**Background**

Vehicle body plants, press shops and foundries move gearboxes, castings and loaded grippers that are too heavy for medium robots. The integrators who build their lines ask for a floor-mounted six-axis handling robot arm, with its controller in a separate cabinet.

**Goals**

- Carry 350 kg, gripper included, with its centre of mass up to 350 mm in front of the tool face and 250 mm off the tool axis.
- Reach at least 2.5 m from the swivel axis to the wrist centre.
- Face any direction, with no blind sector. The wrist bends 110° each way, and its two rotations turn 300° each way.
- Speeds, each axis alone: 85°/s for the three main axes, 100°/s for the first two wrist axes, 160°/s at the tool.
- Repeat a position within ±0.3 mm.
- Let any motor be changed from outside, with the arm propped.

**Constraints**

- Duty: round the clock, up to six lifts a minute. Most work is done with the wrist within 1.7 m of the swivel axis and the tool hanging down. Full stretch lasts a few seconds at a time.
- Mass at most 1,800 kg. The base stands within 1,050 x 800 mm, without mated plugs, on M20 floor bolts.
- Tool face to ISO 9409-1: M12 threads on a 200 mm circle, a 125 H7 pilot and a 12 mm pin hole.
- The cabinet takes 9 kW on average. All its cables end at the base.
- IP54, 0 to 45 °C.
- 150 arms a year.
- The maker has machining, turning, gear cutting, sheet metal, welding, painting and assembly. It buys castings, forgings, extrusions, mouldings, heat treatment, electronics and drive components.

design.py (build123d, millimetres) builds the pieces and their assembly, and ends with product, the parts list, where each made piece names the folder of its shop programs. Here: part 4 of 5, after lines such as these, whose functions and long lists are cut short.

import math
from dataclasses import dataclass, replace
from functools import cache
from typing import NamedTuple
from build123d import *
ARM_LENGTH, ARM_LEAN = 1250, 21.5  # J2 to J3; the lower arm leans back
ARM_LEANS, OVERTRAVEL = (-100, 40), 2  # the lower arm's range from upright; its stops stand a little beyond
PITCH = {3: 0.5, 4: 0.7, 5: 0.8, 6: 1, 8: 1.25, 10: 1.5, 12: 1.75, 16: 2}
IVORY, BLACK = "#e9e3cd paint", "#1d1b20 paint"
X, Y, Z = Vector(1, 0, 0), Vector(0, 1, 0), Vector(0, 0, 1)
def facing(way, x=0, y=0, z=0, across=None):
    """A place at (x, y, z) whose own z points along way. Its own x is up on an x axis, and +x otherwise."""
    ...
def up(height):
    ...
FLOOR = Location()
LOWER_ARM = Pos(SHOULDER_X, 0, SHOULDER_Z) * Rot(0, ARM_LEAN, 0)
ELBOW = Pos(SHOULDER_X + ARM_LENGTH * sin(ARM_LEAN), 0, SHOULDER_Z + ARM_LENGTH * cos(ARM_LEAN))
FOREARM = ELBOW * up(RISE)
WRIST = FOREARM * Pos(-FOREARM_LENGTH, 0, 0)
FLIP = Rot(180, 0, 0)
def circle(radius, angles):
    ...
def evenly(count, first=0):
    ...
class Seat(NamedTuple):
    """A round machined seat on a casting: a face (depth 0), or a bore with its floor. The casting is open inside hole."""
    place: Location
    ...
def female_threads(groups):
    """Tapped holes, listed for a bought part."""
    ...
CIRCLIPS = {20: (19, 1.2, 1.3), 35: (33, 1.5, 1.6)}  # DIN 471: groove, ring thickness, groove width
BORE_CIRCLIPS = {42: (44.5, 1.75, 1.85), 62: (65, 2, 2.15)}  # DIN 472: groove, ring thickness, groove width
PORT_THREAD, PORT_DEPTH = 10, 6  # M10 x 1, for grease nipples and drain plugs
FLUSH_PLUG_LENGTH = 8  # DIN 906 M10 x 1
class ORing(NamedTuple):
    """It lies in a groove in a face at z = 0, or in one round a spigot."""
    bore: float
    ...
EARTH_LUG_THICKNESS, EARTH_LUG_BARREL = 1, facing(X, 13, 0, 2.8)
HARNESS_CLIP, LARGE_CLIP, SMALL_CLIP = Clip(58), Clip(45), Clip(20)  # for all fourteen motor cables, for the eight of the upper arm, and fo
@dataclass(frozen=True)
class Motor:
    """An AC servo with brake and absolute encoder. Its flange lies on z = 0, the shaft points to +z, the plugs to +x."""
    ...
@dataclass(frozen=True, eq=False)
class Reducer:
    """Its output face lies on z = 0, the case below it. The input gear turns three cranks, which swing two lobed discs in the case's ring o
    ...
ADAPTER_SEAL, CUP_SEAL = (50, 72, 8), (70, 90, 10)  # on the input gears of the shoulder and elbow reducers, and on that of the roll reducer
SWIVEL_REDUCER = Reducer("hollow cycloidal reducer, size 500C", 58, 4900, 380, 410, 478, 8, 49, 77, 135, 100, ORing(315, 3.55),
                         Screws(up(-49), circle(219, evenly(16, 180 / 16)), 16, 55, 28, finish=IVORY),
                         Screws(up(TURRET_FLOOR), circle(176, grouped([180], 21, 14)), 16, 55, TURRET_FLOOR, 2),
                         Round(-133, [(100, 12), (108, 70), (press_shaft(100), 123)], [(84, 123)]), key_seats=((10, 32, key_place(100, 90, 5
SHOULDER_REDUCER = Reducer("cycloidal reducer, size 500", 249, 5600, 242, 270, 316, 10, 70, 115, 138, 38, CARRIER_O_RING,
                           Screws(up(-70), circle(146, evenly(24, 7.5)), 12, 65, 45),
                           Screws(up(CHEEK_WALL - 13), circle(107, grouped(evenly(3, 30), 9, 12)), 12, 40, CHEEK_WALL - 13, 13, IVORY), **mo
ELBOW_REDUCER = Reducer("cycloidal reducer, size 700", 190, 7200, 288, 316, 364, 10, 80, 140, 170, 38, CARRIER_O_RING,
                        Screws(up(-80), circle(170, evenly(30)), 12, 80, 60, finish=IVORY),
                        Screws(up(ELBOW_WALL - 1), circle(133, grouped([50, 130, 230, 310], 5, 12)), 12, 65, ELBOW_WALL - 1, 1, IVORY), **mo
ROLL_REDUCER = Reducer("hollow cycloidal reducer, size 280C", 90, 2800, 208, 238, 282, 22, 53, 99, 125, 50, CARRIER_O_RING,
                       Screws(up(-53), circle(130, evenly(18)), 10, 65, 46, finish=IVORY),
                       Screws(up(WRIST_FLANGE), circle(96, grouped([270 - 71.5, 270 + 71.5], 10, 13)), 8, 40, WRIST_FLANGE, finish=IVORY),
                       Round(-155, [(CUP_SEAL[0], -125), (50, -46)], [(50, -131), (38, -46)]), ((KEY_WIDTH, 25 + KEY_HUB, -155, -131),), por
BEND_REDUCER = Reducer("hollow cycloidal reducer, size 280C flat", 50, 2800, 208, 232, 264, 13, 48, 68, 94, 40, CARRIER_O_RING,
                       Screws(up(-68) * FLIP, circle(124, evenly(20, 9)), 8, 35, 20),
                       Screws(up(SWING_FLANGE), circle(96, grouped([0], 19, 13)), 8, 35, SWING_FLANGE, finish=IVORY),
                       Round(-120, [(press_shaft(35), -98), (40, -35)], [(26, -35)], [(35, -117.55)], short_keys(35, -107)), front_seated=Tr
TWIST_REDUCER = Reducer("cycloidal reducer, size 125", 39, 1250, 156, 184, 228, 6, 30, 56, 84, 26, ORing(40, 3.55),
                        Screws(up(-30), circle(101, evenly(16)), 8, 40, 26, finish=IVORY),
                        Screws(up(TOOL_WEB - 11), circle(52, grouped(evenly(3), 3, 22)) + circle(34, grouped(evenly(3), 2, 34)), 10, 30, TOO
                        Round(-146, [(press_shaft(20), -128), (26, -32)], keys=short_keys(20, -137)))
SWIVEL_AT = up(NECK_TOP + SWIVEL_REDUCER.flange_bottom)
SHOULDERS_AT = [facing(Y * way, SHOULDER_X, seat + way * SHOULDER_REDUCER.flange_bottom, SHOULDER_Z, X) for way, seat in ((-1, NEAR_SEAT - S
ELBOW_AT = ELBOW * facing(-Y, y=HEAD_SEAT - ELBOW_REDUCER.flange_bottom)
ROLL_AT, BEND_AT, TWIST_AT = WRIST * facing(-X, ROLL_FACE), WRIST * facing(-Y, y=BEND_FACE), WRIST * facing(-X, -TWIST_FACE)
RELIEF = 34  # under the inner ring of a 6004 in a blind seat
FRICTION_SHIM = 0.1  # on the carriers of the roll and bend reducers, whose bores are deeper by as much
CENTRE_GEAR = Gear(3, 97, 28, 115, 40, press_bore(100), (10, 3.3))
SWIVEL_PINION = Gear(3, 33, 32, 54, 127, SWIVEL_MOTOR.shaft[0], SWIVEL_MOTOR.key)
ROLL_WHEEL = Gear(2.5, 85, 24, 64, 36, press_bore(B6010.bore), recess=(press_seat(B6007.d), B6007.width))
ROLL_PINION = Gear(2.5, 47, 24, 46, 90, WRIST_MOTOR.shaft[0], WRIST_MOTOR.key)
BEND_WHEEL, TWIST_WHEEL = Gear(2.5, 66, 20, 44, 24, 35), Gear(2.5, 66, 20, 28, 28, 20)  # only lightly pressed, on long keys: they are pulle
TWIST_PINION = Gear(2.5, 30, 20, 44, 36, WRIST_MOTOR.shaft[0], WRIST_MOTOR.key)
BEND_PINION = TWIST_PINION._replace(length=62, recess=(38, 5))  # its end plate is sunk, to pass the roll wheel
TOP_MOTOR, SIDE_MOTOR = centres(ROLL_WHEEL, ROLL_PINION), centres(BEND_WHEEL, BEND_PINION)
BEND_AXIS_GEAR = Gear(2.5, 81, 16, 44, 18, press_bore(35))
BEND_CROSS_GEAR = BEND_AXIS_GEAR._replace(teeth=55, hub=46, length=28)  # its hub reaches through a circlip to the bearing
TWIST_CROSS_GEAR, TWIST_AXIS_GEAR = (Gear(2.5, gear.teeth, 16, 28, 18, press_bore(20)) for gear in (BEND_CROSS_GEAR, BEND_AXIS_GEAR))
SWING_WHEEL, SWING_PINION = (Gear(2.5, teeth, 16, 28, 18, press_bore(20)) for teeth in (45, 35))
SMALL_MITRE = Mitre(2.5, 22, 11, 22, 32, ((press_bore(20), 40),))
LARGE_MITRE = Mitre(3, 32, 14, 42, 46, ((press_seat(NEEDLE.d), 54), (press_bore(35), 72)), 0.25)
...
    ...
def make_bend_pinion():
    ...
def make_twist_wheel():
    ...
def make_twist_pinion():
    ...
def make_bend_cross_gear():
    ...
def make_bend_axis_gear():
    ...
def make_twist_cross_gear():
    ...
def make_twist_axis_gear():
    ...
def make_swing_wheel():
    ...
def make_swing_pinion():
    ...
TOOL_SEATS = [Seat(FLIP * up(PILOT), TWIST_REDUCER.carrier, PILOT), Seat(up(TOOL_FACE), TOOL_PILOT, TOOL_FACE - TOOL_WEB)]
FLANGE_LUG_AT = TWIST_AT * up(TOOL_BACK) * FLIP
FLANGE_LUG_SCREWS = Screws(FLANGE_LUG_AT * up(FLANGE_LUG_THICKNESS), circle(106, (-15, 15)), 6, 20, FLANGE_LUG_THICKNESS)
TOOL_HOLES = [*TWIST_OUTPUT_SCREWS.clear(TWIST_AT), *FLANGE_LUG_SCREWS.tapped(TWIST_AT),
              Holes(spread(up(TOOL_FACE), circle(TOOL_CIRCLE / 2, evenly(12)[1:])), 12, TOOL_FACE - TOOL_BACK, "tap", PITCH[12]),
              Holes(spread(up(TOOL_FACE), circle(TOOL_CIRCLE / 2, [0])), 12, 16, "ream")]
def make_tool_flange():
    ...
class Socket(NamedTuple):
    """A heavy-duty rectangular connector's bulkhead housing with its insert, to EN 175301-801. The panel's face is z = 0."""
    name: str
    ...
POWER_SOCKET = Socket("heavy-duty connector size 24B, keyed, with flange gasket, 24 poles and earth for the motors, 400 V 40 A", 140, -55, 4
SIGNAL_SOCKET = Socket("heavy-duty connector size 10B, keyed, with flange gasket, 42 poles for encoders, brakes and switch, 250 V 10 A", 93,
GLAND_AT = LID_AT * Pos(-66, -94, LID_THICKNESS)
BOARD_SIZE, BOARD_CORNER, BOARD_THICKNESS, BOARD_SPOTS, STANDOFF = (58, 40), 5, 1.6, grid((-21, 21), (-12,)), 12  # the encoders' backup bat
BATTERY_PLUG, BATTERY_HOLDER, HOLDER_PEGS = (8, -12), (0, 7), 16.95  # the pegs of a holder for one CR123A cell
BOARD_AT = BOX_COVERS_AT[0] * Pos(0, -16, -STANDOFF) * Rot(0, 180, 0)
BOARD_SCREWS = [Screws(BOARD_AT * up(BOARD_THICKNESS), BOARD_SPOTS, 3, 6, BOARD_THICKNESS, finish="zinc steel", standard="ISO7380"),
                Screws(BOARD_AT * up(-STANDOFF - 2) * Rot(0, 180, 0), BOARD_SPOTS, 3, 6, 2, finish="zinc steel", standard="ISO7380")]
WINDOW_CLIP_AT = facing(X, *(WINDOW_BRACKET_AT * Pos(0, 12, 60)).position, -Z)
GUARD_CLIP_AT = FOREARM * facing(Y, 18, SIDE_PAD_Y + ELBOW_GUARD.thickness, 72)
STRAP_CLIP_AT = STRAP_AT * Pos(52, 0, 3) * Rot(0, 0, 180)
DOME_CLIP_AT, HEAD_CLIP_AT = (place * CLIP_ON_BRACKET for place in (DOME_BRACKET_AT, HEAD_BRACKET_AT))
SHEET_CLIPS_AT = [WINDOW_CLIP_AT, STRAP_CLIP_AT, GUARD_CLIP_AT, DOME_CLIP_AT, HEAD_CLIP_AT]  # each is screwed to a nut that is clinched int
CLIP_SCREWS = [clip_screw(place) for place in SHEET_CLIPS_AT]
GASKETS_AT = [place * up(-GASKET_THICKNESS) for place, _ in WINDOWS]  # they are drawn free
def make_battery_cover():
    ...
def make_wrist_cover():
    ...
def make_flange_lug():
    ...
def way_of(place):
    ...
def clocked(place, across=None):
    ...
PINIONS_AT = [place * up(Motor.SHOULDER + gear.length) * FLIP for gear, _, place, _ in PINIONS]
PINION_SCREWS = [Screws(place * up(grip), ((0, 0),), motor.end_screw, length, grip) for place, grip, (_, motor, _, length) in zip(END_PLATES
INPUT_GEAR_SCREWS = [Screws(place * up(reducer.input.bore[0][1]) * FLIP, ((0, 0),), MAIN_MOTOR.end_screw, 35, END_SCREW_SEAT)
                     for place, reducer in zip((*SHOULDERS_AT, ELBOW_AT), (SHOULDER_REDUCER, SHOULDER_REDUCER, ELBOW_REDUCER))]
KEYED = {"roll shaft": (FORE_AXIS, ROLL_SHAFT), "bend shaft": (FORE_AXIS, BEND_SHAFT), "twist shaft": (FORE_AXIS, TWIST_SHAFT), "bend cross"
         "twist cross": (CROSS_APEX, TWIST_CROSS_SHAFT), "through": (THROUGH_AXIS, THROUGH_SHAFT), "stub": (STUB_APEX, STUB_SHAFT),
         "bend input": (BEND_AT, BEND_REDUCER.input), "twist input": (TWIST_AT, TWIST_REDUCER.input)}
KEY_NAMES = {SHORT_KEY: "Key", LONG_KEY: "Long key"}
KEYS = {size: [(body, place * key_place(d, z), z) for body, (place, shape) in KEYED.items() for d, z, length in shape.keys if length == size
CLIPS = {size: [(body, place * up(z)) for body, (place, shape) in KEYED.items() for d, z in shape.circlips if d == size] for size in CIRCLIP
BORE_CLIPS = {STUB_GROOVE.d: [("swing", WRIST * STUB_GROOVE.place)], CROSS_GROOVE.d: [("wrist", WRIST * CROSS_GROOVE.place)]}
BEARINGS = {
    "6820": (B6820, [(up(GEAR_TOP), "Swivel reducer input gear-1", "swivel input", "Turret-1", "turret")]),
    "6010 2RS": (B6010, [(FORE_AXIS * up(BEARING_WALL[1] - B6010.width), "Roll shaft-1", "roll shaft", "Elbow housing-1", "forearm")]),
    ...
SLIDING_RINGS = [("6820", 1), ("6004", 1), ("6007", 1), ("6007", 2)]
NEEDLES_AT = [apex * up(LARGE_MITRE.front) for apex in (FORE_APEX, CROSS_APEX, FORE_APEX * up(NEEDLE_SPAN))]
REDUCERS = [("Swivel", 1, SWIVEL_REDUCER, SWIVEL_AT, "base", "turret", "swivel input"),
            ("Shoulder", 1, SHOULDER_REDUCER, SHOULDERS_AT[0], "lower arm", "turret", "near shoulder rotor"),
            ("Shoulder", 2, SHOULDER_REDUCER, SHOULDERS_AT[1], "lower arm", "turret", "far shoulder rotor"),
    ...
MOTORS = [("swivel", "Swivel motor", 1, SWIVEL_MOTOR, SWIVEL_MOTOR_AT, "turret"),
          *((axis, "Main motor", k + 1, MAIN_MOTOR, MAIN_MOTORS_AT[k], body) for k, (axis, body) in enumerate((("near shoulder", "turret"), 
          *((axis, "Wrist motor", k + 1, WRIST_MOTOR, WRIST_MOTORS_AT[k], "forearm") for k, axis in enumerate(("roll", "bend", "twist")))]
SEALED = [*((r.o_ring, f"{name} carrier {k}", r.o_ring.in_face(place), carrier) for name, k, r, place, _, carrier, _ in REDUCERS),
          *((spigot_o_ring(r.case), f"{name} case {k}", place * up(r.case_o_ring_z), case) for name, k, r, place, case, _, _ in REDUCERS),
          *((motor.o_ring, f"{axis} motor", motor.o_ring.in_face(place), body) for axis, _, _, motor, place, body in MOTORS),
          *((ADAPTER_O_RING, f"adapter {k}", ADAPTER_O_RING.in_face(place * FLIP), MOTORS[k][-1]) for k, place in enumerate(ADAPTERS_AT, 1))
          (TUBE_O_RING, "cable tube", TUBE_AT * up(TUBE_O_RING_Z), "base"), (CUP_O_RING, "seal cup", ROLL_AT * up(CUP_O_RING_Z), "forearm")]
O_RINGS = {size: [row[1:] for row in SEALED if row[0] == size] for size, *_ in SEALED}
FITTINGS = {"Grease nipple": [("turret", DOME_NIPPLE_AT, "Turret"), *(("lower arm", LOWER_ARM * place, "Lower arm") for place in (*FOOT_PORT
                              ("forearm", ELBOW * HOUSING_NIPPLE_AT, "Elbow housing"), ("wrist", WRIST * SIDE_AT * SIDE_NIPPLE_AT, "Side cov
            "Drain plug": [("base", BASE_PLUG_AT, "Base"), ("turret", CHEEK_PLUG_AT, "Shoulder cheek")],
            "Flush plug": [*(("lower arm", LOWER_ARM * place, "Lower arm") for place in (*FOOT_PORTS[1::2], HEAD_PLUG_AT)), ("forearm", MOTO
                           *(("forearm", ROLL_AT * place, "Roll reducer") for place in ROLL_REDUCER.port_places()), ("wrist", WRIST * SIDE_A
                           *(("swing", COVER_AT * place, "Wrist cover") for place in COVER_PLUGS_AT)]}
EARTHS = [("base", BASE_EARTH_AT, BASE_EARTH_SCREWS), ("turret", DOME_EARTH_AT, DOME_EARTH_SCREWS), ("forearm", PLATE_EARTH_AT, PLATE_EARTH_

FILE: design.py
SCREWS = {
    "base": [SWIVEL_CASE_SCREWS, TUBE_SCREWS, GIB_SCREWS, SWITCH_SCREWS, PANEL_SCREWS, LID_SCREWS, POWER_SOCKET.screws, SIGNAL_SOCKET.screws, *POCKET_COVER_SCREWS, *BOX_COVER_SCREWS, *BOARD_SCREWS,
             BASE_CLIP_SCREWS, BASE_EARTH_SCREWS],
    "turret": [SWIVEL_OUTPUT_SCREWS, *SHOULDER_OUTPUT_SCREWS, *CHEEK_SCREWS, *ADAPTER_SCREWS[:2], SWIVEL_MOTOR_SCREWS, *MAIN_MOTOR_SCREWS[:2], *GUARD_SCREWS, STOP_PIN_SCREWS,
               WINDOW_BRACKET_SCREWS, CLIP_SCREWS[0], DOME_BRACKET_SCREWS, CLIP_SCREWS[3], DOME_EARTH_SCREWS],
    "lower arm": [*SHOULDER_CASE_SCREWS, ELBOW_CASE_SCREWS, PORT_SCREWS, ELBOW_PLATE_SCREWS, HEAD_BRACKET_SCREWS, CLIP_SCREWS[4], ARM_ZERO_SCREWS],
    "forearm": [ELBOW_OUTPUT_SCREWS, ADAPTER_SCREWS[2], MAIN_MOTOR_SCREWS[2], FOREARM_SCREWS, ROLL_CASE_SCREWS, MOTOR_PLATE_SCREWS, CAP_SCREWS, *WRIST_MOTOR_SCREWS,
                ELBOW_GUARD_SCREWS, STRAP_SCREWS, ELBOW_ZERO_SCREWS, *CLIP_SCREWS[1:3], PLATE_EARTH_SCREWS],
    "wrist": [ROLL_OUTPUT_SCREWS, BEND_CASE_SCREWS, SIDE_SCREWS, WRIST_ZERO_SCREWS],
    "swing": [BEND_OUTPUT_SCREWS, TWIST_CASE_SCREWS, COVER_SCREWS],
    "flange": [TWIST_OUTPUT_SCREWS, FLANGE_LUG_SCREWS],
    **{f"{axis} rotor": [s] for axis, s in zip(("swivel", "roll", "bend", "twist", "near shoulder", "far shoulder", "elbow"), PINION_SCREWS + INPUT_GEAR_SCREWS)},
}
EVERY_SCREW = [s for group in SCREWS.values() for s in group]


def screws(name):
    return [copy for s in EVERY_SCREW if s.name == name for copy in s.copies()]


def each(places, shape):
    return [place * shape for place in places]


def nested(places, inner_places, shape):
    return [place * inner * shape for place in places for inner in inner_places]


def placed(rows, shape):
    return [row[1] * shape for row in rows]


def o_rings(bore, cord):
    return placed(O_RINGS[bore, cord], ORing(bore, cord).shape())


def bearing_places(size):
    return [row[0] for row in BEARINGS[size][1]]


def inner_rings(size):
    return each(bearing_places(size), BEARINGS[size][0].inner())


def outer_rings(size):
    return each(bearing_places(size), BEARINGS[size][0].outer())


# ---------------------------------------------------------------- what each piece is
def copies(piece, *numbers):
    return [f"{piece}-{k}" for k in numbers]


def unit_copies(unit, k, counts):
    """The parts of the k-th bought unit of a kind; counts: how many of each part one unit has."""
    return [f"{unit} {part}-{count * (k - 1) + i + 1}" for part, count in counts.items() for i in range(count)]


def screw_copies(group):
    """The names of one group of screws, which are numbered on from the groups of the same kind before it."""
    before = EVERY_SCREW[:[s is group for s in EVERY_SCREW].index(True)]
    first = 1 + sum(len(s.spots) for s in before if s.name == group.name)
    return copies(group.name, *range(first, first + len(group.spots)))


def keys_of(body):
    """A shaft's keys, from its start to its end."""
    return [name for _, name in sorted((z, f"{KEY_NAMES[size]}-{k}") for size, rows in KEYS.items() for k, (on, _, z) in enumerate(rows, 1) if on == body)]


def bearing(size, k=1):
    return [f"Bearing {size} inner ring-{k}", f"Bearing {size} outer ring-{k}"]


def o_ring_of(what):
    return [f"{size.name}-{k}" for size, rows in O_RINGS.items() for k, (seals, _, _) in enumerate(rows, 1) if seals == what]


MOTOR_PARTS = {"housing": 1, "stator": 1, "brake": 1, "encoder": 1, "power plug": 1, "encoder plug": 1, "bearing": 2}
CARRIER_PARTS = {"carrier": 1, "disc": 2, "crank": 3}
CASE_PARTS = {"case": 1, "main bearing": 2, "seal": 1}

IRON, ALLOY, GEAR_STEEL, SHAFT_STEEL, STEEL, SHEET = "ductile iron", "aluminium A356", "case-hardening steel 16MnCr5", "alloy steel 42CrMo4", "steel C45", "mild steel S235"
BAR_ALLOY, FOAM = "aluminium 6061-T6", "foam"
MADE = [(IRON, IVORY, ["Base", "Turret", "Shoulder cheek", "Lower arm", "Elbow housing", "Wrist body", "Swing housing"]),
        (ALLOY, IVORY, ["Forearm", "Side cover"]),
        (GEAR_STEEL, "bright steel", ["Centre gear", "Swivel pinion", "Roll pinion", "Bend pinion", "Twist pinion", "Roll wheel", "Bend wheel", "Twist wheel", "Bend cross gear", "Bend axis gear",
                                      "Twist cross gear", "Twist axis gear", "Swing wheel", "Swing pinion"]),
        (SHAFT_STEEL, "bright steel", ["Roll shaft", "Bend shaft", "Twist shaft", "Bend cross shaft", "Twist cross shaft", "Through shaft", "Stub shaft", "Swivel end plate", "Wrist end plate", "Stop pin"]),
        (STEEL, "bright steel", ["Cable tube", "Bearing cartridge", "Mitre spacer"]),
        (STEEL, "blackened steel", ["Tool flange", "Stop block", "Stop gib"]),
        (SHEET, IVORY, ["Motor adapter", "Motor plate", "Wrist cover", "Lid"]),
        (SHEET, BLACK, ["Flange lug", "Pocket cover", "Box cover", "Battery cover", "Panel", "Shoulder guard", "Window bracket", "Harness bracket", "Port cover", "Elbow plate", "Elbow guard", "Cable strap"]),
        ("stainless steel 304", "stainless steel", ["Zero plate", "Shoulder shim"]),
        (BAR_ALLOY, "aluminium", ["Seal cup"]),
        (FOAM, "black rubber", ["Panel gasket", "Lid gasket", "Box gasket"]),
        ("FR4", "green plastic", ["Battery board"]),
        (STEEL, IVORY, ["Bearing cap"])]


def bought(name, material="steel", finish="bright steel", **more):
    return {"bought": name, "material": material, "finish": finish, **more}


def weighed(name, shape, material="steel", finish="bright steel"):
    density = {"steel": 7.85, "aluminium": 2.7, "plastic": 1.6, "rubber NBR": 1.3}[material]
    return bought(name, material, finish, grams=round(shape.volume * density / 1000))


def piece_list():
    pieces = {name: {"folder": name.lower().replace(" ", "_"), "material": material, "finish": finish} for material, finish, names in MADE for name in names}
    for _, kind, _, motor, _, _ in MOTORS:
        parts = {"housing": (motor.housing(), "aluminium", BLACK), "stator": (motor.stator(), "steel", "copper"), "rotor": (motor.rotor_shaft(),), "bearing": (motor.bearing(),), "brake": (motor.brake(),),
                 "encoder": (motor.encoder(), "plastic", BLACK), "power plug": (motor.power_plug(), "plastic", BLACK), "encoder plug": (motor.encoder_plug(), "plastic", BLACK)}
        pieces |= {f"{kind} {part}": weighed(motor.name, *facts) for part, facts in parts.items()}
        pieces[f"{kind} rotor"]["threads"] = motor.end_thread()
    for name, _, reducer, *_ in REDUCERS:
        parts = {"case": (reducer.case_ring(), "steel", IVORY), "carrier": (reducer.output(), "steel", IVORY), "seal": (reducer.seal(), "rubber NBR", "black rubber"),
                 "input gear": (reducer.input_gear(),), "main bearing": (reducer.main_bearing(),), "disc": (reducer.disc(),), "crank": (reducer.crank(),)}
        pieces |= {f"{name} reducer {part}": weighed(reducer.name, *facts) for part, facts in parts.items()}
        pieces[f"{name} reducer carrier"]["threads"] = female_threads(reducer.output_screws.tapped())
    pieces["Roll reducer case"]["threads"] = female_threads(ROLL_REDUCER.port_holes())
    for size, (b, _) in BEARINGS.items():
        for side in ("inner", "outer"):
            pieces[f"Bearing {size} {side} ring"] = bought(f"deep-groove ball bearing {size}, {b.bore} x {b.d} x {b.width}")
    port_thread = [{"male": True, "d": PORT_THREAD, "pitch": 1, "from": [0, 0, 0], "to": [0, 0, -PORT_DEPTH]}]
    return {**pieces, **{s.name: {"bought": f"{s.standard} M{s.d}x{s.length}", "finish": s.finish} for s in EVERY_SCREW},
            **{size.name: {"bought": f"ORING {size.bore:g}x{size.cord:g}", "material": "rubber NBR", "finish": "black rubber"} for size in O_RINGS},
            **{name: {"bought": f"ISO2338 {pins.d}x{pins.length}"} for name, pins in (("Cheek dowel", CHEEK_DOWELS), ("Motor plate dowel", MOTOR_PLATE_DOWELS), ("Side cover dowel", SIDE_DOWELS))},
            **{f"Needle bearing {part}": bought("needle roller bearing with drawn cup and cage, ISO 3245, 20 x 26 x 12", grams=7) for part in ("cup", "cage")},
            **{f"{size} mitre gear": bought(f"mitre gear, module {gear.module}, {gear.teeth} teeth, 16MnCr5, case-hardened and lapped") for size, gear in (("Large", LARGE_MITRE), ("Small", SMALL_MITRE))},
            **{f"Circlip {d}": bought(f"shaft circlip DIN 471 {d} x {t}, groove {groove} x {width}", "spring steel", "blackened steel") for d, (groove, t, width) in CIRCLIPS.items()},
            **{f"Bore circlip {d}": bought(f"bore circlip DIN 472 {d} x {t}, groove {groove} x {width}", "spring steel", "blackened steel") for d, (groove, t, width) in BORE_CIRCLIPS.items()},
            **{name: bought(f"rotary shaft seal {bore} x {d} x {width}, type A, nbr", "rubber NBR", "black rubber") for name, (bore, d, width) in (("Tube seal", DOME_SEAL), ("Motor seal", ADAPTER_SEAL), ("Cup seal", CUP_SEAL))},
            **{name: bought(socket.name, "aluminium", "grey paint", grams=socket.grams) for name, socket in (("Power socket", POWER_SOCKET), ("Signal socket", SIGNAL_SOCKET))},
            **{name: bought(f"cable clamp DIN 3016, {clip.d} mm, cushioned steel band 15 wide, for M6", finish="black rubber", grams=round(0.8 * clip.d))
               for name, clip in (("Cable clip", SMALL_CLIP), ("Arm harness clip", LARGE_CLIP), ("Harness clip", HARNESS_CLIP))},
            **{name: bought(f"parallel key DIN6885 A 6 x 6 x {length}, steel C45") for length, name in KEY_NAMES.items()},
            **{name: bought("overtravel limit switch with side plunger, opens after 2 of 6 mm, 24 V 3 A, two contacts, IP67", material, finish, grams=grams)
               for name, material, finish, grams in (("Limit switch", "zinc", BLACK, 230), ("Limit switch plunger", "steel", "bright steel", 11))},
            "Centre key": bought("parallel key DIN6885 A 10 x 8 x 32, steel C45"),
            **{name: bought(f"friction shim, steel {FRICTION_SHIM} mm, coated with nickel and diamond, coefficient at least 0.25, cut to drawing") for name in ("Roll friction shim", "Bend friction shim")},
            "Grease nipple": bought("straight lubricating nipple, M10x1, cone head", finish="zinc steel", threads=port_thread),
            "Drain plug": bought("drain plug M10x1 with collar and hexagon head", finish=IVORY, threads=port_thread),
            "Flush plug": bought("taper screw plug DIN906 M10x1, steel, hexagon socket 5", SHEET, "blackened steel", grams=3.9,
                                 threads=[{**port_thread[0], "taper": "1:16", "to": [0, 0, -FLUSH_PLUG_LENGTH]}]),
            "Clinch nut": {"bought": "CLINCH M6"},
            "Earth lug": bought("bare crimp ring terminal M6, 4-6 mm2", "copper, tinned", "tin", grams=1.9),
            "Serrated lock washer": bought("serrated lock washer DIN 6798 A 6.4 for M6, toothed outside", "spring steel", "zinc steel"),
            "Cable gland": {"bought": "GLAND M12", "finish": "grey plastic"},
            "Gland nut": {"bought": "ISO4035 M12x1.5"},
            "Standoff": bought(f"brass spacer bolt, tapped through M3, {STANDOFF} long", "brass", "brass",
                               threads=[{"male": False, "d": 3, "pitch": PITCH[3], "from": [0, 0, end], "to": [0, 0, STANDOFF / 2]} for end in (0, STANDOFF)])}


# ---------------------------------------------------------------- what moves as one
def body_list():
    bodies = {
        "base": ["Base-1"],
        "stop block": ["Stop block-1"],
        "switch plunger": ["Limit switch plunger-1"],
        "turret": ["Turret-1", "Shoulder cheek-1", "Tube seal-1", "Shoulder guard-1", "Stop pin-1", "Window bracket-1", "Cable clip-1", "Harness bracket-1", "Harness clip-2", *copies("Clinch nut", 1, 4),
                   *(c for piece in ("Cheek dowel", "Motor adapter", "Motor seal") for c in copies(piece, 1, 2))],
        "lower arm": ["Lower arm-1", "Shoulder shim-1", "Port cover-1", "Elbow plate-1", "Zero plate-3", "Harness bracket-2", "Arm harness clip-2", "Clinch nut-5"],
        "forearm": ["Elbow housing-1", "Forearm-1", "Motor plate-1", "Bearing cap-1", *copies("Motor plate dowel", 1, 2), "Motor adapter-3", "Motor seal-3", "Seal cup-1", "Cup seal-1",
                    "Elbow guard-1", "Cable strap-1", "Zero plate-1", "Cable clip-2", "Arm harness clip-1", *copies("Clinch nut", 2, 3)],
        "wrist": ["Wrist body-1", "Side cover-1", *copies("Side cover dowel", 1, 2), "Bearing cartridge-1", "Zero plate-2", "Roll friction shim-1"],
        "swing": ["Swing housing-1", "Wrist cover-1", "Bend friction shim-1"],
        "flange": ["Tool flange-1", "Flange lug-1"],
        "swivel input": ["Centre gear-1", "Centre key-1"],
        "swivel rotor": ["Swivel pinion-1", "Swivel end plate-1"],
        "near shoulder rotor": [], "far shoulder rotor": [], "elbow rotor": [],
        "roll shaft": ["Roll shaft-1", "Roll wheel-1"],
        "roll rotor": ["Roll pinion-1", "Wrist end plate-1"],
        "bend input": ["Bend axis gear-1"],
        "bend cross": ["Bend cross shaft-1", "Bend cross gear-1", "Mitre spacer-1", "Large mitre gear-2", "Needle bearing cup-2"],
        "bend shaft": ["Bend shaft-1", "Bend wheel-1", "Large mitre gear-1", *copies("Needle bearing cup", 1, 3)],
        "bend rotor": ["Bend pinion-1", "Wrist end plate-2"],
        "twist input": ["Small mitre gear-4"],
        "stub": ["Stub shaft-1", "Swing pinion-1", "Small mitre gear-3"],
        "through": ["Through shaft-1", "Swing wheel-1", "Twist axis gear-1"],
        "twist cross": ["Twist cross shaft-1", "Twist cross gear-1", "Small mitre gear-2"],
        "twist shaft": ["Twist shaft-1", "Twist wheel-1", "Small mitre gear-1"],
        "twist rotor": ["Twist pinion-1", "Wrist end plate-3"],
    }
    between = {"cross needles": ["Needle bearing cage-2"], "shaft needles": copies("Needle bearing cage", 1, 3), "bend motor balls": ["Wrist motor bearing-3"],
               "twist motor rear balls": ["Wrist motor bearing-6"], "twist motor front balls": ["Wrist motor bearing-5"]}
    for axis, kind, k, _, _, body in MOTORS:
        bodies[body] += [c for c in unit_copies(kind, k, MOTOR_PARTS) if [c] not in between.values()]
        bodies[f"{axis} rotor"] += copies(f"{kind} rotor", k)
    for name, k, _, _, case, carrier, driven in REDUCERS:
        bodies[case] += unit_copies(f"{name} reducer", k, CASE_PARTS)
        bodies[carrier] += unit_copies(f"{name} reducer", k, CARRIER_PARTS)
        bodies[driven] += copies(f"{name} reducer input gear", k)
    for size, (_, rows) in BEARINGS.items():
        for k, (_, _, inner, _, outer) in enumerate(rows, 1):
            for body, ring_copy in zip((inner, outer), bearing(size, k)):
                bodies[body].append(ring_copy)
    for piece, rows in {**{KEY_NAMES[size]: rows for size, rows in KEYS.items()}, **{f"Circlip {d}": rows for d, rows in CLIPS.items()}, **FITTINGS,
                        **{f"Bore circlip {d}": rows for d, rows in BORE_CLIPS.items()}, "Earth lug": EARTHS, "Serrated lock washer": EARTHS}.items():
        for k, (body, *_) in enumerate(rows, 1):
            bodies[body] += copies(piece, k)
    for _, what, _, body in SEALED:
        bodies[body] += o_ring_of(what)
    for body, groups in SCREWS.items():
        bodies[body] += [c for s in groups for c in screw_copies(s)]
    return {**bodies, **between}


def join_list():
    pressed = [("Centre gear-1", "Swivel reducer input gear-1"), ("Roll wheel-1", "Roll shaft-1"), ("Bend wheel-1", "Bend shaft-1"), ("Twist wheel-1", "Twist shaft-1"),
               ("Large mitre gear-1", "Bend shaft-1"), ("Large mitre gear-2", "Bend cross shaft-1"), ("Small mitre gear-1", "Twist shaft-1"), ("Small mitre gear-2", "Twist cross shaft-1"),
               ("Small mitre gear-3", "Stub shaft-1"), ("Small mitre gear-4", "Twist reducer input gear-1"), ("Bend cross gear-1", "Bend cross shaft-1"), ("Bend axis gear-1", "Bend reducer input gear-1"),
               ("Twist cross gear-1", "Twist cross shaft-1"), ("Twist axis gear-1", "Through shaft-1"), ("Swing wheel-1", "Through shaft-1"), ("Swing pinion-1", "Stub shaft-1"), ("Tube seal-1", "Turret-1"),
               ("Cup seal-1", "Seal cup-1"), *zip(copies("Clinch nut", *range(1, 6)), ("Window bracket-1", "Cable strap-1", "Elbow guard-1", *copies("Harness bracket", 1, 2))),
               *((f"Motor seal-{k}", f"Motor adapter-{k}") for k in (1, 2, 3)), *((f"Needle bearing cup-{k}", f"Large mitre gear-{k}") for k in (1, 2)), ("Needle bearing cup-3", "Bend shaft-1"),
               *((f"{pin}-{k}", seat) for pin, seat in (("Cheek dowel", "Turret-1"), ("Motor plate dowel", "Elbow housing-1"), ("Side cover dowel", "Wrist body-1")) for k in (1, 2))]
    for size, (_, rows) in BEARINGS.items():
        for k, (_, shaft, _, seat, _) in enumerate(rows, 1):
            inner, outer = bearing(size, k)
            pressed += [(inner, shaft)] if (size, k) in SLIDING_RINGS else [(inner, shaft), (outer, seat)]
    snapped = [("Circlip 20-1", "Twist shaft-1"), ("Circlip 20-2", "Through shaft-1"), ("Circlip 20-3", "Stub shaft-1"), ("Circlip 35-1", "Bend cross shaft-1"),
               ("Circlip 35-2", "Bend reducer input gear-1"), ("Bore circlip 42-1", "Swing housing-1"), ("Bore circlip 62-1", "Wrist body-1")]
    return [[a, b, join] for join, pairs in (("press", pressed), ("snap", snapped)) for a, b in pairs]


# ---------------------------------------------------------------- axes and gear trains
RANGES = {"swivel": (-180, 180), "shoulder": tuple(lean - ARM_LEAN for lean in ARM_LEANS), "elbow": (ARM_LEAN - 80, ARM_LEAN + 90), "roll": (-360, 360), "bend": (-125, 125), "twist": (-360, 360)}
SPEEDS = {"swivel": 105, "shoulder": 95, "elbow": 95, "roll": 110, "bend": 110, "twist": 180}
STOP_ENDS = [way * STOP_TRAVEL - STOP_SHIFT for way in SIDES]
EFFICIENCY = 0.85


def hinge(name, on, moves, place, axis):
    return {"name": name, "type": "hinge", "on": on, "moves": moves, "at": list(place.position), "axis": list(axis), **({"range": list(RANGES[name])} if name in RANGES else {})}


def slide(body, place, axis, ends):
    return {"name": body, "type": "slide", "on": "base", "moves": body, "at": list(place.position), "axis": list(axis), "range": list(ends)}


def meshes(follower, driver):
    return -driver.teeth / follower.teeth


def joint_list():
    in_motor = lambda k: MOTORS[k][4] * up(-Motor.JOURNAL_WIDTH / 2)
    spinning = [("swivel input", "turret", SWIVEL_AT, Z), ("swivel rotor", "turret", in_motor(0), Z), ("near shoulder rotor", "turret", in_motor(1), Y),
                ("far shoulder rotor", "turret", in_motor(2), Y), ("elbow rotor", "forearm", in_motor(3), Y),
                ("roll shaft", "forearm", bearing_places("6010 2RS")[0], X), ("roll rotor", "forearm", in_motor(4), X),
                ("bend input", "wrist", BEND_AT * up(-50), Y), ("bend cross", "wrist", bearing_places("6007")[0], Y), ("bend shaft", "wrist", bearing_places("6907 2RS")[0], X),
                ("bend motor balls", "forearm", in_motor(5), X), ("bend rotor", "bend motor balls", in_motor(5), X),
                ("twist input", "swing", TWIST_AT * up(-50), -X), ("stub", "swing", bearing_places("6204")[0], -Y), ("through", "swing", bearing_places("6004")[3], -Y),
                ("cross needles", "wrist", NEEDLES_AT[1], Y), ("twist cross", "cross needles", NEEDLES_AT[1], Y), ("shaft needles", "wrist", NEEDLES_AT[0], X), ("twist shaft", "shaft needles", NEEDLES_AT[0], X),
                ("twist motor rear balls", "forearm", in_motor(6), X), ("twist motor front balls", "twist motor rear balls", in_motor(6), X), ("twist rotor", "twist motor front balls", in_motor(6), X)]
    return [hinge("swivel", "base", "turret", SWIVEL_AT, Z), hinge("shoulder", "turret", "lower arm", LOWER_ARM, Y), hinge("elbow", "lower arm", "forearm", ELBOW, Y),
            hinge("roll", "forearm", "wrist", ROLL_AT, X), hinge("bend", "wrist", "swing", WRIST, Y), hinge("twist", "swing", "flange", TWIST_AT, X),
            *(hinge(body, on, body, place, axis) for body, on, place, axis in spinning),
            slide("stop block", STOP_BLOCK_AT, X, STOP_ENDS), slide("switch plunger", PLUNGER_AT, -Y, (0, STOP_CAM_DEPTH))]

def couple_list():
    units = [("swivel input", "swivel", SWIVEL_REDUCER.ratio, "Swivel", 1), ("near shoulder rotor", "shoulder", -SHOULDER_REDUCER.ratio, "Shoulder", 1),
             ("far shoulder rotor", "shoulder", -SHOULDER_REDUCER.ratio, "Shoulder", 2), ("elbow rotor", "elbow", ELBOW_REDUCER.ratio, "Elbow", 1),
             ("roll shaft", "roll", ROLL_REDUCER.ratio, "Roll", 1), ("bend input", "bend", BEND_REDUCER.ratio, "Bend", 1), ("twist input", "twist", -TWIST_REDUCER.ratio, "Twist", 1)]
    bend_stage, twist_stage, side_stage = meshes(BEND_PINION, BEND_WHEEL), meshes(TWIST_PINION, TWIST_WHEEL), meshes(TWIST_CROSS_GEAR, TWIST_AXIS_GEAR)
    gears = [("swivel rotor", "swivel input", meshes(SWIVEL_PINION, CENTRE_GEAR), "Swivel pinion-1", "Centre gear-1"),
             ("roll rotor", "roll shaft", meshes(ROLL_PINION, ROLL_WHEEL), "Roll pinion-1", "Roll wheel-1"),
             ("bend cross", "bend input", meshes(BEND_CROSS_GEAR, BEND_AXIS_GEAR), "Bend cross gear-1", "Bend axis gear-1"),
             ("bend shaft", "bend cross", -1, "Large mitre gear-1", "Large mitre gear-2"),
             ("bend rotor", "bend shaft", bend_stage, "Bend pinion-1", "Bend wheel-1"),
             ("bend motor balls", "roll", bend_stage, "Bend pinion-1", "Bend wheel-1"),
             ("stub", "twist input", -1, "Small mitre gear-3", "Small mitre gear-4"),
             ("through", "stub", meshes(SWING_WHEEL, SWING_PINION), "Swing wheel-1", "Swing pinion-1"),
             ("twist cross", "through", -side_stage, "Twist cross gear-1", "Twist axis gear-1"),
             ("cross needles", "bend", side_stage, "Twist cross gear-1", "Twist axis gear-1"),
             ("twist shaft", "twist cross", -1, "Small mitre gear-1", "Small mitre gear-2"),
             ("shaft needles", "cross needles", -1, "Small mitre gear-1", "Small mitre gear-2"),
             ("twist rotor", "twist shaft", twist_stage, "Twist pinion-1", "Twist wheel-1"),
             ("twist motor front balls", "shaft needles", twist_stage, "Twist pinion-1", "Twist wheel-1"),
             ("twist motor rear balls", "roll", twist_stage, "Twist pinion-1", "Twist wheel-1")]
    return [*({"follows": follows, "drive": drive, "ratio": ratio, "between": [f"{name} reducer input gear-{k}", f"{name} reducer case-{k}" if drive == "shoulder" else f"{name} reducer crank-1"], "unit": True}
              for follows, drive, ratio, name, k in units),
            *({"follows": follows, "drive": drive, "ratio": ratio, "between": pair} for follows, drive, ratio, *pair in gears)]


def drive_list():
    """rated: what the motors hold without end; peak: what they give for a moment. Each is cut to what the reducers bear, if that is less.
    The shoulder has two motors, each with its own reducer, whose torques add up."""
    ratios = {"swivel": SWIVEL_REDUCER.ratio * meshes(SWIVEL_PINION, CENTRE_GEAR), "shoulder": SHOULDER_REDUCER.ratio, "elbow": ELBOW_REDUCER.ratio,
              "roll": ROLL_REDUCER.ratio * meshes(ROLL_PINION, ROLL_WHEEL),
              "bend": BEND_REDUCER.ratio * meshes(BEND_CROSS_GEAR, BEND_AXIS_GEAR) * meshes(BEND_PINION, BEND_WHEEL),
              "twist": TWIST_REDUCER.ratio * meshes(SWING_WHEEL, SWING_PINION) * meshes(TWIST_CROSS_GEAR, TWIST_AXIS_GEAR) * meshes(TWIST_PINION, TWIST_WHEEL)}
    drives = []
    for joint, ratio in ratios.items():
        motors = [row for row in MOTORS if row[0].endswith(joint)]
        _, kind, k, motor, _, _ = motors[0]
        gain = len(motors) * abs(ratio) * EFFICIENCY
        mean = sum(reducer.torque for name, _, reducer, *_ in REDUCERS if name.lower() == joint)
        drives.append({"joint": joint, "by": [f"{kind} stator-{k}", f"{kind} rotor-{k}"],
                       "rated": round(min(motor.rated * gain, mean), -1), "peak": round(min(motor.peak * gain, Reducer.OVERLOAD * mean), -1), "speed": SPEEDS[joint], "brake": True,
                       **({"with": {"bend": "roll", "twist": "bend"}[joint]} if joint in ("bend", "twist") else {})})  # the twist motor turns with the roll axis as well
    return drives


# ---------------------------------------------------------------- what is held closer than the general tolerance
def tolerance_list():
    """A casting seats on its first face, and is centred by its first bore. All bores are H7, or H8 from 120 mm on; dowel holes are jig-bored."""
    castings = {"Base": (BASE_SEATS[1:], 0.15, []), "Turret": (TURRET_SEATS, 0.15, []), "Shoulder cheek": (CHEEK_SEATS, 0.15, []), "Lower arm": (ARM_SEATS, 0.2, []),
                "Elbow housing": (HOUSING_SEATS, 0.1, MOTOR_PLATE_DOWELS.under(ELBOW)), "Wrist body": (WRIST_SEATS, 0.08, SIDE_DOWELS.under(WRIST)), "Swing housing": (SWING_SEATS, 0.08, [])}
    point = lambda place, x=0, z=0: [round(v, 2) for v in (place * Pos(x, 0, z)).position]
    bores = lambda seats, zone=0.08: [{"at": point(s.place, z=-s.depth / 2), "d": s.d, "size": "H7" if s.d < 120 else "H8", "position": zone} for s in seats if isinstance(s, Seat) and s.depth and s.d != RELIEF]
    pins = lambda groups: [{"at": point(place, z=-h.depth / 2), "d": h.d, "size": "H7", "position": 0.05} for h in groups for place in h.places]
    tolerances = {}
    for name, (seats, zone, dowels) in castings.items():
        face, bore = seats[:2]
        tolerances[name] = {"datums": [point(face.place, bore.d / 2 + 2), point(bore.place, bore.d / 2, -bore.depth / 2)], "features": bores(seats, zone) + pins(dowels)}
    tolerances["Motor plate"] = {"features": bores(MOTOR_PLATE_SEATS) + pins(MOTOR_PLATE_DOWELS.over(MOTOR_PLATE_AT))}
    tolerances["Side cover"] = {"features": bores(SIDE_SEATS) + pins(SIDE_DOWELS.over(WRIST * SIDE_AT))}
    tolerances["Tool flange"] = {"features": [{**pilot, "size": "H7"} for pilot in bores(TOOL_SEATS[1:])] + pins(TOOL_HOLES[-1:])}  # the tool's pilot and pin, as ISO 9409-1 asks
    return {name: {"general": "ISO 2768-mK", **close} for name, close in tolerances.items()}


# ---------------------------------------------------------------- order of assembly
def put(names, *moves):
    """Copies go to their place against the given moves, which lead from that place outward."""
    names = [names] if isinstance(names, str) else names
    if len(moves) == 1:
        return {"put": names, "from": list(moves[0].normalized()), "travel": moves[0].length}
    return {"put": names, **({"path": [list(move) for move in moves]} if moves else {})}


def fasten(*groups):
    return [put(screw_copies(s), way_of(s.seat) * (s.length + s.sink + 5)) for s in groups]


def fasten_in_the_waist(s):
    """Screws round a narrow neck come from above or below."""
    rows = list(zip(screw_copies(s), s.places()))
    return [put([name for name, place in rows if (place.position.Z >= s.seat.position.Z - 1) == (way > 0)], way_of(s.seat) * (s.length + 2), Z * way * 300) for way in SIDES]


def cover(name, place, screws, travel=60):
    return [put(name, way_of(place) * travel), *fasten(screws)]


def group(name, *steps):
    return {"group": name, "steps": list(steps)}


def fit_key(body, k):
    shaft, _ = KEYED[body]
    return put(keys_of(body)[k], Plane(shaft).x_dir * 12)


def reducer_group(name, k=1, *more):
    """A reducer gets its O-rings on the bench, and whatever else goes in with it."""
    _, _, reducer, place, *_ = next(row for row in REDUCERS if row[:2] == (name, k))
    parts = unit_copies(f"{name} reducer", k, {**CASE_PARTS, **CARRIER_PARTS}) + copies(f"{name} reducer input gear", k) * reducer.journalled
    return group(f"{name.lower()} reducer {k}", put(parts), put(o_ring_of(f"{name} carrier {k}"), way_of(place) * 150),
                 put(o_ring_of(f"{name} case {k}"), way_of(place) * (100 if reducer.front_seated else -100)), *more)


def motor_steps(index, screws, gear, end_screw, end_plate=None):
    """A motor gets its gear on the bench, and goes in with it."""
    axis, kind, k, _, place, _ = MOTORS[index]
    out, name = way_of(place), f"{axis} motor"
    return [group(name, put(unit_copies(kind, k, {**MOTOR_PARTS, "rotor": 1})), put(o_ring_of(name), out * 90), put(gear, out * 90), *([put(end_plate, out * 20)] if end_plate else []), put(screw_copies(end_screw), out * 200)),
            put(f"@{name}", out * -300), *fasten(screws)]


def adapter_steps(k):
    out, name = way_of(ADAPTERS_AT[k - 1]), f"adapter {k}"
    return [group(name, put(f"Motor adapter-{k}"), put(f"Motor seal-{k}", out * -30), put(o_ring_of(name), out * -30)), *cover(f"@{name}", ADAPTERS_AT[k - 1], ADAPTER_SCREWS[k - 1])]


def fittings(host):
    return [put(copies(piece, k), way_of(place) * 20) for piece, rows in FITTINGS.items() for k, (_, place, name) in enumerate(rows, 1) if name == host]


def clip_on_sheet(name, k):
    place = SHEET_CLIPS_AT[k]
    return [put(f"Clinch nut-{k + 1}", way_of(place) * -20), *cover(name, place, CLIP_SCREWS[k])]


def harness_bracket_steps(k, clip, place, screws):
    return [group(f"harness bracket {k}", put(f"Harness bracket-{k}"), *clip_on_sheet(clip, k + 2)), *cover(f"@harness bracket {k}", place, screws)]


def earth_steps(k):
    _, place, screw = EARTHS[k - 1]
    return [put(names, way_of(place) * 160) for names in (f"Earth lug-{k}", f"Serrated lock washer-{k}", screw_copies(screw))]


def swivel_steps():
    return [put("Base-1"), *fittings("Base"), group("cable tube", put("Cable tube-1"), put(o_ring_of("cable tube"), Z * -20)), *cover("@cable tube", TUBE_AT, TUBE_SCREWS, 200),
            group("stop", put("Stop block-1"), put("Stop gib-1", Y * -40)), *cover("@stop", GIB_AT, GIB_SCREWS, 150),
            put(["Limit switch-1", "Limit switch plunger-1"], Z * 120), *fasten(SWITCH_SCREWS),
            reducer_group("Swivel", 1, put("Centre key-1", X * 20), put("Centre gear-1", Z * 80), put(bearing("6820"), Z * 40)), *cover("@swivel reducer 1", SWIVEL_AT, SWIVEL_CASE_SCREWS, 350),
            group("turret", put("Turret-1"), put("Stop pin-1", Z * -100), *fasten(STOP_PIN_SCREWS)), *cover("@turret", SWIVEL_AT, SWIVEL_OUTPUT_SCREWS, 250),
            put("Tube seal-1", Z * 40), *fittings("Turret"), *earth_steps(2), *harness_bracket_steps(1, "Harness clip-2", DOME_BRACKET_AT, DOME_BRACKET_SCREWS),
            *motor_steps(0, SWIVEL_MOTOR_SCREWS, "Swivel pinion-1", PINION_SCREWS[0], "Swivel end plate-1")]


def shoulder_steps():
    arm = [put("Lower arm-1"), *fittings("Lower arm"), put("Shoulder shim-1", Y * -40), *cover("Zero plate-3", ARM_ZERO_AT, ARM_ZERO_SCREWS),
           *harness_bracket_steps(2, "Arm harness clip-2", HEAD_BRACKET_AT, HEAD_BRACKET_SCREWS)]
    for name, k, place, case_screws in (("Shoulder", 1, SHOULDERS_AT[0], SHOULDER_CASE_SCREWS[0]), ("Shoulder", 2, SHOULDERS_AT[1], SHOULDER_CASE_SCREWS[1]), ("Elbow", 1, ELBOW_AT, ELBOW_CASE_SCREWS)):
        arm += [reducer_group(name, k), *cover(f"@{name.lower()} reducer {k}", place, case_screws, 350)]
    steps = [group("lower arm", *arm), put("@lower arm", Y * -120, Z * 700), *fasten(SHOULDER_OUTPUT_SCREWS[1]),
             group("window bracket", put("Window bracket-1"), *clip_on_sheet("Cable clip-1", 0)),
             group("near cheek", put("Shoulder cheek-1"), put("@window bracket", Y * 200), *fasten(WINDOW_BRACKET_SCREWS), *fittings("Shoulder cheek")),
             put("@near cheek", Y * -400), *fasten(SHOULDER_OUTPUT_SCREWS[0], *CHEEK_SCREWS), put(copies("Cheek dowel", 1, 2), Z * -80)]
    for side in (0, 1):
        steps += [*adapter_steps(side + 1), *motor_steps(side + 1, MAIN_MOTOR_SCREWS[side], copies("Shoulder reducer input gear", side + 1), INPUT_GEAR_SCREWS[side])]
    return [*steps, put("Shoulder guard-1", Vector(-20, 0, 120)), *fasten(*GUARD_SCREWS),
            *cover("Port cover-1", LOWER_ARM * PORT_AT, PORT_SCREWS, 100), *cover("Elbow plate-1", LOWER_ARM * ELBOW_PLATE_AT, ELBOW_PLATE_SCREWS, 250)]


def elbow_steps():
    return [*cover("Elbow housing-1", ELBOW_AT, ELBOW_OUTPUT_SCREWS, 500), *adapter_steps(3), *motor_steps(3, MAIN_MOTOR_SCREWS[2], "Elbow reducer input gear-1", INPUT_GEAR_SCREWS[2]),
            *cover("Forearm-1", ROLL_AT, FOREARM_SCREWS), group("seal cup", put("Seal cup-1"), put("Cup seal-1", X * 20), put(o_ring_of("seal cup"), X * 40)), put("@seal cup", X * -60),
            reducer_group("Roll", 1, *fittings("Roll reducer")), *cover("@roll reducer 1", ROLL_AT, ROLL_CASE_SCREWS, 120),
            group("roll shaft", put("Roll shaft-1"), fit_key("roll shaft", 1), put("Roll wheel-1", X * 50), put(bearing("6010 2RS"), X * -780), fit_key("roll shaft", 0), put(bearing("6007 2RS"), X * 30)),
            put("@roll shaft", X * 900)]


def wrist_steps():
    return [reducer_group("Twist", 1, fit_key("twist input", 0), put("Small mitre gear-4", X * 40)), reducer_group("Bend"),
            group("stub shaft", put("Stub shaft-1"), put(bearing("6204"), Y * -60), fit_key("stub", 1), put("Swing pinion-1", Y * -40), put("Circlip 20-3", Y * -20)),
            group("swing", put("Swing housing-1"), put("Bend friction shim-1", Y * 20), put(bearing("6004", 5), Y * -100), put("Bore circlip 42-1", Y * -90), put("@stub shaft", Y * -140),
                  put(keys_of("stub")[:1], X * 4, Y * 30, X * -200), put("Small mitre gear-3", Y * 20, X * -200), *cover("@twist reducer 1", TWIST_AT, TWIST_CASE_SCREWS, 140)),
            group("cross mitre", put("Large mitre gear-2"), put(["Needle bearing cup-2", "Needle bearing cage-2"], Y * -30)),
            group("bend cross shaft", put("Bend cross shaft-1"), put(bearing("6007", 2), Y * -70), put("Mitre spacer-1", Y * -60), put(bearing("6007"), Y * 50), fit_key("bend cross", 0), fit_key("bend cross", 1)),
            group("twist cross shaft", put("Twist cross shaft-1"), fit_key("twist cross", 1), put("Twist cross gear-1", Y * 50), put(bearing("6004", 2), Y * 30)),
            group("through shaft", put("Through shaft-1"), fit_key("through", 0), put("Twist axis gear-1", Y * 50), put(bearing("6004", 3), Y * 30)),
            group("twist shaft", put("Twist shaft-1"), fit_key("twist shaft", 0), put("Small mitre gear-1", X * -40)),
            group("bend shaft", put("Bend shaft-1"), put(["Needle bearing cup-3", "Needle bearing cage-3"], X * -60), put(bearing("6907 2RS"), X * -40), fit_key("bend shaft", 0), put("Large mitre gear-1", X * -60),
                  put(["Needle bearing cup-1", "Needle bearing cage-1"], X * -30), put("Bearing cartridge-1", X * 990), put("@twist shaft", X * -1080)),
            group("wrist", put("Wrist body-1"), put("@bend reducer 1", Y * 160), *fasten(BEND_CASE_SCREWS), put("@swing", Y * -5, X * -400),
                  *fasten_in_the_waist(BEND_OUTPUT_SCREWS), put(keys_of("bend input"), X * 8, Y * 60), put("Bend axis gear-1", Y * 60), put("Circlip 35-2", Y * 30),
                  put("@cross mitre", Y * -50, X * 180), put("@bend cross shaft", Y * 180), put("Bore circlip 62-1", Y * 40), put("Bend cross gear-1", Y * 40), put("Circlip 35-1", Y * 20), put("@twist cross shaft", Y * 230),
                  put(keys_of("twist cross")[:1], X * 8, Y * -30, X * 150), put("Small mitre gear-2", Y * -24, X * 150),
                  put("@through shaft", Y * 380), put(bearing("6004", 4), Y * -60), put(keys_of("through")[1:], X * 8, Y * -50), put("Swing wheel-1", Y * -50), put("Circlip 20-2", Y * -30),
                  *cover("Wrist cover-1", COVER_AT, COVER_SCREWS), *fittings("Wrist cover"), put(copies("Side cover dowel", 1, 2), Y * 50), *cover("Side cover-1", WRIST * SIDE_AT, SIDE_SCREWS), *fittings("Side cover"),
                  put("Roll friction shim-1", X * 20), put("@bend shaft", X * 140), *cover("Zero plate-2", WRIST_ZERO_AT, WRIST_ZERO_SCREWS)),
            put("@wrist", X * -1050), *fasten_in_the_waist(ROLL_OUTPUT_SCREWS),
            group("tool flange", put("Tool flange-1"), *cover("Flange lug-1", FLANGE_LUG_AT, FLANGE_LUG_SCREWS)), *cover("@tool flange", TWIST_AT, TWIST_OUTPUT_SCREWS)]


def wrist_motor_steps():
    steps = [put(keys_of("bend shaft")[1:], Z * 8, X * 100), put("Bend wheel-1", X * 100), put("Circlip 20-1", X * 50), put(keys_of("twist shaft")[1:], Z * 8, X * 60), put("Twist wheel-1", X * 70),
             put(copies("Motor plate dowel", 1, 2), X * 50), *cover("Motor plate-1", MOTOR_PLATE_AT, MOTOR_PLATE_SCREWS, 80),
             put(bearing("6004", 1), X * 50), *cover("Bearing cap-1", CAP_AT, CAP_SCREWS), *fittings("Motor plate"), *earth_steps(3)]  # the bearing goes on warm
    for k, axis in enumerate(("Roll", "Bend", "Twist")):
        steps += motor_steps(k + 4, WRIST_MOTOR_SCREWS[k], f"{axis} pinion-1", PINION_SCREWS[k + 1], f"Wrist end plate-{k + 1}")
    return steps


def cover_steps():
    inward = way_of(BOARD_AT)
    gaskets = zip(("Panel gasket-1", "Lid gasket-1", *copies("Box gasket", 1, 2)), GASKETS_AT)
    return [*fittings("Elbow housing"), group("elbow guard", put("Elbow guard-1"), *clip_on_sheet("Arm harness clip-1", 2)), *cover("@elbow guard", ELBOW_GUARD_AT, ELBOW_GUARD_SCREWS, 200),
            group("cable strap", put("Cable strap-1"), *clip_on_sheet("Cable clip-2", 1)), *cover("@cable strap", STRAP_AT, STRAP_SCREWS, 200), *cover("Zero plate-1", ELBOW_ZERO_AT, ELBOW_ZERO_SCREWS, 200),
            *(put(name, way_of(place) * 20) for name, place in gaskets), *cover("Panel-1", PANEL_AT, PANEL_SCREWS), *cover("Power socket-1", PANEL_AT, POWER_SOCKET.screws), *cover("Signal socket-1", PANEL_AT, SIGNAL_SOCKET.screws),
            group("battery cover", put("Battery cover-1"), put(copies("Standoff", 1, 2), inward * 30), *fasten(BOARD_SCREWS[1]), *cover("Battery board-1", BOARD_AT, BOARD_SCREWS[0])),
            *cover("@battery cover", BOX_COVERS_AT[0], BOX_COVER_SCREWS[0], 150), *cover("Box cover-1", BOX_COVERS_AT[1], BOX_COVER_SCREWS[1], 150),
            *(step for k in (0, 1) for step in cover(copies("Pocket cover", k + 1), POCKET_COVERS_AT[k], POCKET_COVER_SCREWS[k])),
            *(put(names, Z * 160) for names in ("Harness clip-1", screw_copies(BASE_CLIP_SCREWS))), *earth_steps(1),
            group("lid", put("Lid-1"), put("Cable gland-1", Z * 30), put("Gland nut-1", Z * -20)), put("@lid", Z * 14, X * 300), *fasten(LID_SCREWS)]


# ---------------------------------------------------------------- cables
POWER_CABLE, SIGNAL_CABLE, EARTH_WIRE = 12, 6, 3.5


def station(body, place, offset=(0, 0), way=1):
    """A point of a cable beside a place on its way, and the direction in which it runs there."""
    return [body, list((place * Pos(*offset)).position), list(way_of(place) * way)]


def towards(frame, point, way, across=Y):
    way = Vector(way).normalized()
    return frame * facing(way, *point, across - way * across.dot(way))


def cable(d, stations, finish="black rubber"):
    return {"d": d, "finish": finish, "through": stations}


# Up the tube, through the fork and the lower arm, out on the elbow's axis, and over the guard to the rear
THROUGH_TUBE = [("base", towards(FLOOR, (BASE_CLIP_AT * HARNESS_CLIP.centre).position, -X)), ("base", towards(FLOOR, (66, 0, 62), -X)),
                ("base", towards(FLOOR, (0, 0, DECK[1] - 8), Z)), ("turret", towards(FLOOR, (DOME_CLIP_AT * HARNESS_CLIP.centre).position + Z * 6, Z))]
UP_THE_ARM = [("turret", towards(FLOOR, (-80, 0, 580), (-1, 0, 0.3))), ("turret", towards(FLOOR, (-260, 0, 640), (-1, 0, 0.3))), ("lower arm", towards(LOWER_ARM, (0, 0, 90), Z)),
              ("lower arm", towards(LOWER_ARM, (0, 0, 400), Z)), ("lower arm", towards(LOWER_ARM, (0, 20, 740), (0, 0.3, 1))), ("lower arm", towards(LOWER_ARM, (0, 135, 950), (0, 0.7, 1))),
              ("lower arm", towards(LOWER_ARM, (0, 208, 1100), (0, 0.1, 1))), ("lower arm", towards(LOWER_ARM, (0, 212, ARM_LENGTH - 65), Z)),
              ("lower arm", towards(LOWER_ARM, (0, HEAD_BACK - 10, ARM_LENGTH), Y, -Z)), ("lower arm", towards(LOWER_ARM, (0, HEAD_BACK + 32, ARM_LENGTH), Y, -Z)),
              ("forearm", towards(ELBOW, (46, 402, 70), (0.5, 0, 0.85), -Y)),
              ("forearm", towards(ELBOW, (50, 290, 210), (-0.3, -0.6, 0.75), -Y)), ("forearm", clocked(GUARD_CLIP_AT * LARGE_CLIP.centre * FLIP, -Y)),
              ("forearm", towards(FOREARM, (70, 220, 150), X, -Y))]
TUBE_ANGLES = dict(zip(("far shoulder", "elbow", "roll", "bend", "near shoulder", "swivel", "twist"), evenly(7)))


def shoulder_branches(way):
    x, _, z = (WINDOW_CLIP_AT * SMALL_CLIP.centre).position
    y = way * (CHEEK_OUTSIDE[way > 0] + 14)
    window = lambda z: [(FLOOR, (-80, way * 100, z + 25), (-1, way, 0)), (FLOOR, (-250, y - way * 92, z), -X), (FLOOR, (x + 10 * (way > 0), y - way * 40, z), Y * way), (FLOOR, (x, y + way * 8, z), Y * way)]
    return window(z + 3.5), [*window(z - 6.5), (FLOOR, (x - 4, y + way * 160, z + 10), (0, way, 0.5))]


def elbow_branch(beside):
    x, y, z = (FOREARM.inverse() * STRAP_CLIP_AT * SMALL_CLIP.centre).position
    return [(FOREARM, (340, 170, 105 + beside), (1, -0.6, 0)), (FOREARM, (430 + beside, -60, 70), (0, -1, -0.2)), (FOREARM, (330, y + 5, 40 + 2 * beside), (-1, -0.2, -0.1)),
            (FOREARM, (x + beside, y, z + 20), -Z), (FOREARM, (x + beside, y, z - 12), -Z)]

# From the harness to each motor's power plug, and to its encoder plug: (frame, point, direction)
BRANCHES = {"swivel": ([], [(FLOOR, (-10, -36, 560), Z), (FLOOR, (-4, -34, 660), (0.2, 0, 1))]),
            "near shoulder": shoulder_branches(-1), "far shoulder": shoulder_branches(1),
            "elbow": ([*elbow_branch(-3.5), (ELBOW, (140, -160, -30), (-0.4, 0.1, -1)), (ELBOW, (50, -128, -170), (-1, 0, -0.2))],
                      [*elbow_branch(6.5), (ELBOW, (165, -215, -30), (-0.3, 0, -1)), (ELBOW, (50, -275, -170), (-0.8, -0.6, 0))]),
            "roll": ([(FOREARM, (316, 252, TOP_MOTOR), X), (FOREARM, (376, 194, TOP_MOTOR), -Y)], [(FOREARM, (270, 190, 140), X)]),
            "bend": ([(FOREARM, (290, 100, 86), (1, -0.3, 0)), (FOREARM, (385, 50, 46), (0, -0.7, -1))], [(FOREARM, (240, 110, 84), (1, -0.6, 0)), (FOREARM, (335, 30, 45), (0.4, -0.3, -1))]),
            "twist": ([(FOREARM, (290, 255, 92), X), (FOREARM, (380, 255, 46), -Z)], [(FOREARM, (270, 235, 105), X), (FOREARM, (346, 235, 30), (0, 0, -1))])}


def motor_cables():
    cables = []
    for branch, (d, socket, ring_radius, bundle_radius) in enumerate(((POWER_CABLE, POWER_SOCKET, 22, 9), (SIGNAL_CABLE, SIGNAL_SOCKET, 9, 17))):
        pitch = (socket.length - 44) / (len(MOTORS) - 1)
        for k, (axis, _, _, motor, place, body) in enumerate(MOTORS):
            stations = [station("base", socket.place * Pos(pitch * (k - 3), 0, -socket.DEPTH), way=-1), *(station(on, at, circle(ring_radius, [TUBE_ANGLES[axis]])[0]) for on, at in THROUGH_TUBE)]
            if body == "forearm":
                stations += [station(on, at, circle(bundle_radius, [90 * k + 45 * branch])[0]) for on, at in UP_THE_ARM]
            stations += [[body, list((frame * Pos(point)).position), list(Vector(way).normalized())] for frame, point, way in BRANCHES[axis][branch]]
            cables.append(cable(d, [*stations, station(body, place * (motor.power_outlet(), motor.encoder_outlet())[branch], way=-1)]))
    return cables


def small_cables():
    terminal = lambda k: station("base", SIGNAL_SOCKET.place * Pos(16 * k, 10, -Socket.DEPTH), way=-1)
    switch = cable(SIGNAL_CABLE, [terminal(-1), station("base", towards(FLOOR, (380, -60, 105), (-1, -0.7, 0.1), Z)), station("base", GLAND_AT * up(-14)), station("base", GLAND_AT * up(24)),
                                  station("base", towards(FLOOR, (290, -180, 232), (-0.4, -1, -0.1), Z)), station("base", towards(FLOOR, (190, -300, 180), (-1, -0.5, -0.3), Z)),
                                  station("base", SWITCH_AT * facing(X, 50, 0, 26), way=-1)])
    battery = cable(4, [terminal(1), station("base", towards(FLOOR, (440, -20, 105), -Y, Z)), station("base", BOARD_AT * Pos(*BATTERY_PLUG, BOARD_THICKNESS + 6), way=-1)])
    return [switch, battery]


def earth_wires():
    tube = lambda beside: [station(on, at, (0, beside)) for on, at in THROUGH_TUBE]
    ways = [[], [*tube(2), station("turret", towards(FLOOR, (-44, 24, 516), (-1, 0.5, 0))), station("turret", towards(FLOOR, (-98, 48, 472), -Z))],
            [*tube(-2), *(station(on, at) for on, at in UP_THE_ARM), station("forearm", towards(FOREARM, (150, 206, 112), (0.6, -0.4, -0.7), Y))]]
    return [cable(EARTH_WIRE, [station("base", POWER_SOCKET.place * Pos(8 * k - 50, -11, -Socket.DEPTH), way=-1), *way, station(body, place * EARTH_LUG_BARREL * up(4), way=-1)], "green plastic")
            for k, (way, (body, place, _)) in enumerate(zip(ways, EARTHS))]


if __name__ == "__main__":
    assembly = Compound(children=[
        FLOOR * make_base(),  # Base-1
        FLOOR * make_turret(),  # Turret-1
        FLOOR * make_shoulder_cheek(),  # Shoulder cheek-1
        LOWER_ARM * make_lower_arm(),  # Lower arm-1
        ELBOW * make_elbow_housing(),  # Elbow housing-1
        FOREARM * make_forearm(),  # Forearm-1
        WRIST * make_wrist_body(),  # Wrist body-1
        WRIST * SIDE_AT * make_side_cover(),  # Side cover-1
        WRIST * make_swing_housing(),  # Swing housing-1
        TWIST_AT * make_tool_flange(),  # Tool flange-1
        FLANGE_LUG_AT * make_flange_lug(),  # Flange lug-1
        TUBE_AT * make_cable_tube(),  # Cable tube-1
        CENTRE_GEAR_AT * make_centre_gear(),  # Centre gear-1
        PINIONS_AT[0] * make_swivel_pinion(),  # Swivel pinion-1
        MOTOR_PLATE_AT * make_motor_plate(),  # Motor plate-1
        CAP_AT * make_bearing_cap(),  # Bearing cap-1
        PINIONS_AT[1] * make_roll_pinion(),  # Roll pinion-1
        PINIONS_AT[2] * make_bend_pinion(),  # Bend pinion-1
        PINIONS_AT[3] * make_twist_pinion(),  # Twist pinion-1
        FORE_AXIS * up(ROLL_WHEEL_END) * FLIP * make_roll_wheel(),  # Roll wheel-1
        FORE_AXIS * up(BEND_WHEEL_END) * FLIP * make_bend_wheel(),  # Bend wheel-1
        FORE_AXIS * up(TWIST_WHEEL_X) * make_twist_wheel(),  # Twist wheel-1
        FORE_AXIS * make_roll_shaft(),  # Roll shaft-1
        FORE_AXIS * make_bend_shaft(),  # Bend shaft-1
        FORE_AXIS * make_twist_shaft(),  # Twist shaft-1
        WRIST * facing(X) * make_bearing_cartridge(),  # Bearing cartridge-1
        CROSS_APEX * make_bend_cross_shaft(),  # Bend cross shaft-1
        CROSS_APEX * make_twist_cross_shaft(),  # Twist cross shaft-1
        CROSS_APEX * make_mitre_spacer(),  # Mitre spacer-1
        CROSS_APEX * up(BEND_GEAR_END) * FLIP * make_bend_cross_gear(),  # Bend cross gear-1
        BEND_AXIS * up(BEND_GEAR_END) * FLIP * make_bend_axis_gear(),  # Bend axis gear-1
        CROSS_APEX * up(TWIST_GEAR_Y) * make_twist_cross_gear(),  # Twist cross gear-1
        BEND_AXIS * up(TWIST_GEAR_Y) * make_twist_axis_gear(),  # Twist axis gear-1
        THROUGH_AXIS * make_through_shaft(),  # Through shaft-1
        STUB_APEX * make_stub_shaft(),  # Stub shaft-1
        THROUGH_AXIS * up(SWING_GEAR_END) * FLIP * make_swing_wheel(),  # Swing wheel-1
        STUB_APEX * up(SWING_GEAR_END) * FLIP * make_swing_pinion(),  # Swing pinion-1
        COVER_AT * make_wrist_cover(),  # Wrist cover-1
        BOX_COVERS_AT[0] * make_battery_cover(),  # Battery cover-1
